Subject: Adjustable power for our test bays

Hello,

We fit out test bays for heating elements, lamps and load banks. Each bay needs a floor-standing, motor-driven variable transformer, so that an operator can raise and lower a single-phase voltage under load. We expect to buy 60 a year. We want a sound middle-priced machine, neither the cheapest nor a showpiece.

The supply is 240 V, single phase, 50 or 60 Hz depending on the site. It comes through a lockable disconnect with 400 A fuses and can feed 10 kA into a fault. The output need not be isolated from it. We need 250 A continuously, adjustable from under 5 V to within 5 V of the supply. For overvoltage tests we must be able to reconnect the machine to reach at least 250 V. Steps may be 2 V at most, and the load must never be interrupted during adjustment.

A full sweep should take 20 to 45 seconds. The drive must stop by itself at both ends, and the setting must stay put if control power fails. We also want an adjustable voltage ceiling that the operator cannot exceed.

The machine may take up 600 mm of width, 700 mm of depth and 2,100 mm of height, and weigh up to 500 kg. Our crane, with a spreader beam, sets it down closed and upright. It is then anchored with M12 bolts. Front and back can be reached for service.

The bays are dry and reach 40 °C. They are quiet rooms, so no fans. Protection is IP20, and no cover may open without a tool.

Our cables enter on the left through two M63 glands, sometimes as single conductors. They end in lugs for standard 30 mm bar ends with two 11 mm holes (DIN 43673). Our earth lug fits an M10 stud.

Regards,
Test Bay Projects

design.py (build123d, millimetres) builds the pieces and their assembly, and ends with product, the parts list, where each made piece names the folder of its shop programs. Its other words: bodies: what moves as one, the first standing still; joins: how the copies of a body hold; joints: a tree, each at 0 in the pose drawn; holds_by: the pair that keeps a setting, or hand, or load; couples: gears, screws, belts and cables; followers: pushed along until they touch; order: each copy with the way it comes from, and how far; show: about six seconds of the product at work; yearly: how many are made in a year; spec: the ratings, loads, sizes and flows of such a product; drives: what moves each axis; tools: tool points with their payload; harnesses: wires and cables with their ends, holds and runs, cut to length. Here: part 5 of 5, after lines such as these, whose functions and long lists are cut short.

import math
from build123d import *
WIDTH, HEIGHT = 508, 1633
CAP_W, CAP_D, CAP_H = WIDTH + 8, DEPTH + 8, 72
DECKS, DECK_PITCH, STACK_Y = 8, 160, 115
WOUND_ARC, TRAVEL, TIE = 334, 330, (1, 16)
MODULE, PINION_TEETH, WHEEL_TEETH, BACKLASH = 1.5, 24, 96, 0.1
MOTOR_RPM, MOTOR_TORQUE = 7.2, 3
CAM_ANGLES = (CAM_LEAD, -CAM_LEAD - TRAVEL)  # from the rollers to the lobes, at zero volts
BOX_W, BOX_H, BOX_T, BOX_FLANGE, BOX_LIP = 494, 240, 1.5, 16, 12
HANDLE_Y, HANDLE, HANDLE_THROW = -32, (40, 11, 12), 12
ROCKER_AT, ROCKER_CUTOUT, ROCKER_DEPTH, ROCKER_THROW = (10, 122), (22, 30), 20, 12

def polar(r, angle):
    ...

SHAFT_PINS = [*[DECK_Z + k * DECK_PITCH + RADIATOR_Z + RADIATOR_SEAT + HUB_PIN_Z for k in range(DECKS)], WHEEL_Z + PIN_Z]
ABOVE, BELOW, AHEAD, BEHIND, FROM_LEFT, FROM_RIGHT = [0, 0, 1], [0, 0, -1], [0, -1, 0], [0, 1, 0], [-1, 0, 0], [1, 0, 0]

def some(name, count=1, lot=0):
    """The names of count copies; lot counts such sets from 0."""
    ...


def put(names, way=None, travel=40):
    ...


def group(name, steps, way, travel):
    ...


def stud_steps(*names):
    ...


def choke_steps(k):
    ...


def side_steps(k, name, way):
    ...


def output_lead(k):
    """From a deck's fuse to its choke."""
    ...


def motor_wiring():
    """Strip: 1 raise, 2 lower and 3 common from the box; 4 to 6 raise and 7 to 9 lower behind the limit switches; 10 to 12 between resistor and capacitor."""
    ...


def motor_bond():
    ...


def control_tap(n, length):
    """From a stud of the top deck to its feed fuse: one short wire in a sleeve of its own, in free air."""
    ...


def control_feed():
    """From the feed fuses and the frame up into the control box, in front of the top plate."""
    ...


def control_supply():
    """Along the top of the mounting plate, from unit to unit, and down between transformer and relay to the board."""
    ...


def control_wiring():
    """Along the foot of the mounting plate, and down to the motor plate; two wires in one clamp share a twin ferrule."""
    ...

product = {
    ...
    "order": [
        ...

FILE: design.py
        # drive; the motor plate finds the shaft by its bush, and the switch plate is set with a feeler between rollers and cams
        put("Top plate-1", ABOVE, 140), put(some("Short post", 4, 1), ABOVE),
        *[step for k in (1, 2) for step in group(f"lifting strap {k}", [put(f"Lifting strap-{k}"), put(f"Weld nut-{4 + k}", BELOW)], ABOVE, 60)],
        put(some("Frame washer", 2), AHEAD), put(some("Frame bolt", 2), AHEAD), put(some("Frame nut", 2), BEHIND),
        put(some("Frame washer", 2, 1), BEHIND), put(some("Frame bolt", 2, 1), BEHIND), put(some("Frame nut", 2, 1), AHEAD),
        *group("upper bearing", [put("Bearing housing-1"), put(["Bearing outer ring-2", "Bearing inner ring-2"], BELOW)], ABOVE, 120),
        put(some("Housing screw", 4, 1), ABOVE), put("End stop-1", ABOVE), put("Stop screw-1", ABOVE),
        *group("wheel", [put("Gear wheel-1"), put("Stop pin-1", ABOVE)], ABOVE, 100), put(f"Shaft pin-{len(SHAFT_PINS)}", BEHIND, 60),
        put(some("Gear guard", 2), ABOVE, 60), put(some("Guard bolt", 4), ABOVE),
        *group("drive", [put("Motor plate-1"), put("Guide bush-1", ABOVE), put(["Gear motor case-1", "Gear motor shaft-1"], ABOVE, 50), put(some("Motor screw", 4), ABOVE, 120),
                         put("Pinion-1", BELOW), put("Pinion set screw-1", [*polar(1, 180 / PINION_TEETH), 0]),
                         put(["Resistor case-1", "Motor resistor-1"], ABOVE), put(["Motor capacitor-1", "Terminal strip-1"], ABOVE),
                         put(some("Strip screw", 3) + some("Resistor screw", 2), ABOVE)], ABOVE, 100),
        put(some("Post bolt", 4), ABOVE), put("Switch plate-1", ABOVE), put(some("Slot washer", 2), ABOVE), put(some("Slot screw", 2), ABOVE),
        *[step for k, angle in enumerate(CAM_ANGLES, 1) for step in (put(f"Limit cam-{k}", ABOVE, 60), put(f"Cam set screw-{k}", [*polar(1, angle), 0], 16))],
        put(["Limit switch-1", "Limit plunger-1"], FROM_LEFT), put(["Limit switch-2", "Limit plunger-2"], FROM_LEFT), put(some("Switch screw", 2), ABOVE, 60),
        put(some("Tie mount", 4, 1), ABOVE), put("Tie mount-9", BEHIND, 10), *[put(some(name, 3), ABOVE) for name in ("Bond washer", "Lug washer", "Bond screw")],
        put(some("Cable clip", 2), AHEAD), put(some("Clip screw", 2), AHEAD), put(some("Clip nut", 2), BEHIND),
        # chokes and terminals
        *group("choke panel", [put("Choke panel-1"), put(some("Panel washer", 28)[7:], BEHIND), put(some("Tab bolt", 21), BEHIND, 50),
                               put(some("Seat nut", 21), AHEAD), put(some("Seat washer", 21), AHEAD),
                               put(some("Choke insulator", 7), AHEAD), put(some("Panel washer", 7), BEHIND), put(some("Choke foot bolt", 7), BEHIND),
                               put(some("Choke disc", 7), AHEAD), *[step for k in range(7) for step in choke_steps(k)],
                               put(some("Choke sleeve", 7), AHEAD, 60), put(some("Choke cushion", 7), AHEAD), put(some("Choke disc", 7, 1), AHEAD),
                               put(some("Disc washer", 7), AHEAD), put(some("Choke bolt", 7), AHEAD, 80),
                               put([*some("Short link", 4), *some("Long link", 2), "Output bar-1", *some("Choke lug", DECKS)], AHEAD, 60),
                               put(some("Tab washer", 21), AHEAD), put(some("Tab nut", 21), AHEAD)], AHEAD, 200),
        put(some("Rail washer", 5), AHEAD), put(some("Rail bolt", 5), AHEAD, 60), put(some("Output lug", DECKS), AHEAD, 18), *stud_steps("output"),
        put(some("Feeder bar", 3), AHEAD, 150), put(some("Bar washer", 10), AHEAD), put(some("Bar bolt", 10), AHEAD),
        put("DIN rail-2", AHEAD), put(some("DIN rail screw", 2, 1), AHEAD), put("Feed fuse holder-1", AHEAD),
        # sides and cap
        *side_steps(0, "Left panel-1", FROM_LEFT), *side_steps(1, "Right panel-1", FROM_RIGHT),
        *group("cap", [put("Cap-1"), put(some("Box nut", 4), BELOW), put("Badge-1", AHEAD)], ABOVE, 100), put(some("Cap washer", 4), ABOVE), put(some("Cap screw", 4), ABOVE),
        put(some("Eye bolt", 2), ABOVE),
        # control box
        *group("control box", [
            put("Box tray-1"), put(some("Plate standoff", 4), BEHIND), put(some("Controller standoff", 4) + some("Cover stud", 2), BELOW),
            *group("hood", [put("Box hood-1"), put(some("Window nut", 5), BEHIND, 10), put("Box earth stud-1", FROM_RIGHT)], ABOVE, BOX_H + 20), put("Small tie mount-3", ABOVE),
            *group("mounting plate", [put("Mounting plate-1"), put(some("Device nut", 10), BEHIND, 10), put([*some("Tie mount", 4), "Tie mount-10", *some("Small tie mount", 2)], AHEAD),
                                      put(["DIN rail-1", "Control transformer-1", "Relay socket-1"], AHEAD), put(["Breaker-1", "Breaker handle-1"], AHEAD),
                                      put(some("DIN rail screw", 2) + some("Device screw", 8), AHEAD, 100),
                                      *[put(device, AHEAD) for device in ("Power supply-1", "Fuse holder-1", "Earth block-1")],
                                      put(["Voltage relay-1", "Relay knob-1"], AHEAD)], AHEAD, 260),
            put(some("Plate screw", 4), AHEAD), put("Voltmeter-1", FROM_RIGHT, 70), put(["Rocker switch-1", "Rocker-1"], FROM_RIGHT),
            *[put(copy, FROM_LEFT, 20) for copy in ("Box earth washer-1", "Lug washer-4", "Box earth nut-1")],
            put("Controller board-1", ABOVE, 20), put(some("Controller screw", 4), ABOVE, 20)], ABOVE, 40),
        {"put": some("Box bolt", 4), "path": [[0, 0, 30], [0, -200, 0]]}, put(some("Cable grommet", 2), ABOVE, 20),
        {"put": ["Controller cover-1"], "path": [[0, 0, 15], [0, -140, 0]]}, put(some("Cover washer", 2), ABOVE, 20), put(some("Cover nut", 2), ABOVE, 20),
        # closing
        put("Window-1", AHEAD, 25), put(some("Window screw", 5), AHEAD),
        put("Rear panel-1", BEHIND), put(some("Panel lock washer", 13, 1), BEHIND), put(some("Panel screw", 13, 1), BEHIND),
        put("Front panel-1", AHEAD), put(some("Panel lock washer", 13), AHEAD), put(some("Panel screw", 13), AHEAD), put(["Rating plate-1", "Notice plate-1", "Box label-1"], AHEAD),
    ],
    # nuts and screws that take the small lugs of the control wires are drawn tight, and are done up once these are laid
    "harnesses": [*map(output_lead, range(DECKS)), motor_wiring(), motor_bond(),
                  *[control_tap(n, length) for n, length in enumerate((119, 131, 233))], control_feed(), control_supply(), control_wiring()],
    "show": [
        {"move": {"voltage limit": 120}, "seconds": 0.4},
        {"move": {"raise lower": ROCKER_THROW}, "seconds": 0.2},
        {"move": {"voltage": TRAVEL}, "seconds": 2.5, "steady": True},
        {"move": {"raise lower": -ROCKER_THROW}, "seconds": 0.3},
        {"move": {"voltage": 0}, "seconds": 2.5, "steady": True},
        {"move": {"raise lower": 0}, "seconds": 0.2},
        {"move": {"breaker": -HANDLE_THROW}, "seconds": 0.3},
    ],
    "spec": {
        "size": [CAP_W, CAP_D, HEIGHT + BOX_H],
        "grams": 380000,
        "volts": 240, "amps": 280, "hz": 60, "ka": 10, "watts_lost": 1000, "cooling": "AN", "ip": 20,
        "loads": [{"joint": "voltage", "newton_metres": MOTOR_TORQUE * WHEEL_TEETH / PINION_TEETH}],  # the motor stalled on the end stop
        "mates": [*[[bar, "bar end 30"] for bar in some("Feeder bar", 3) + ["Output bar-1"]], ["Earth stud-1", "stud M10"], ["Gland plate-1", "gland hole M63"], ["DIN rail-1", "DIN rail"]],
    },
}
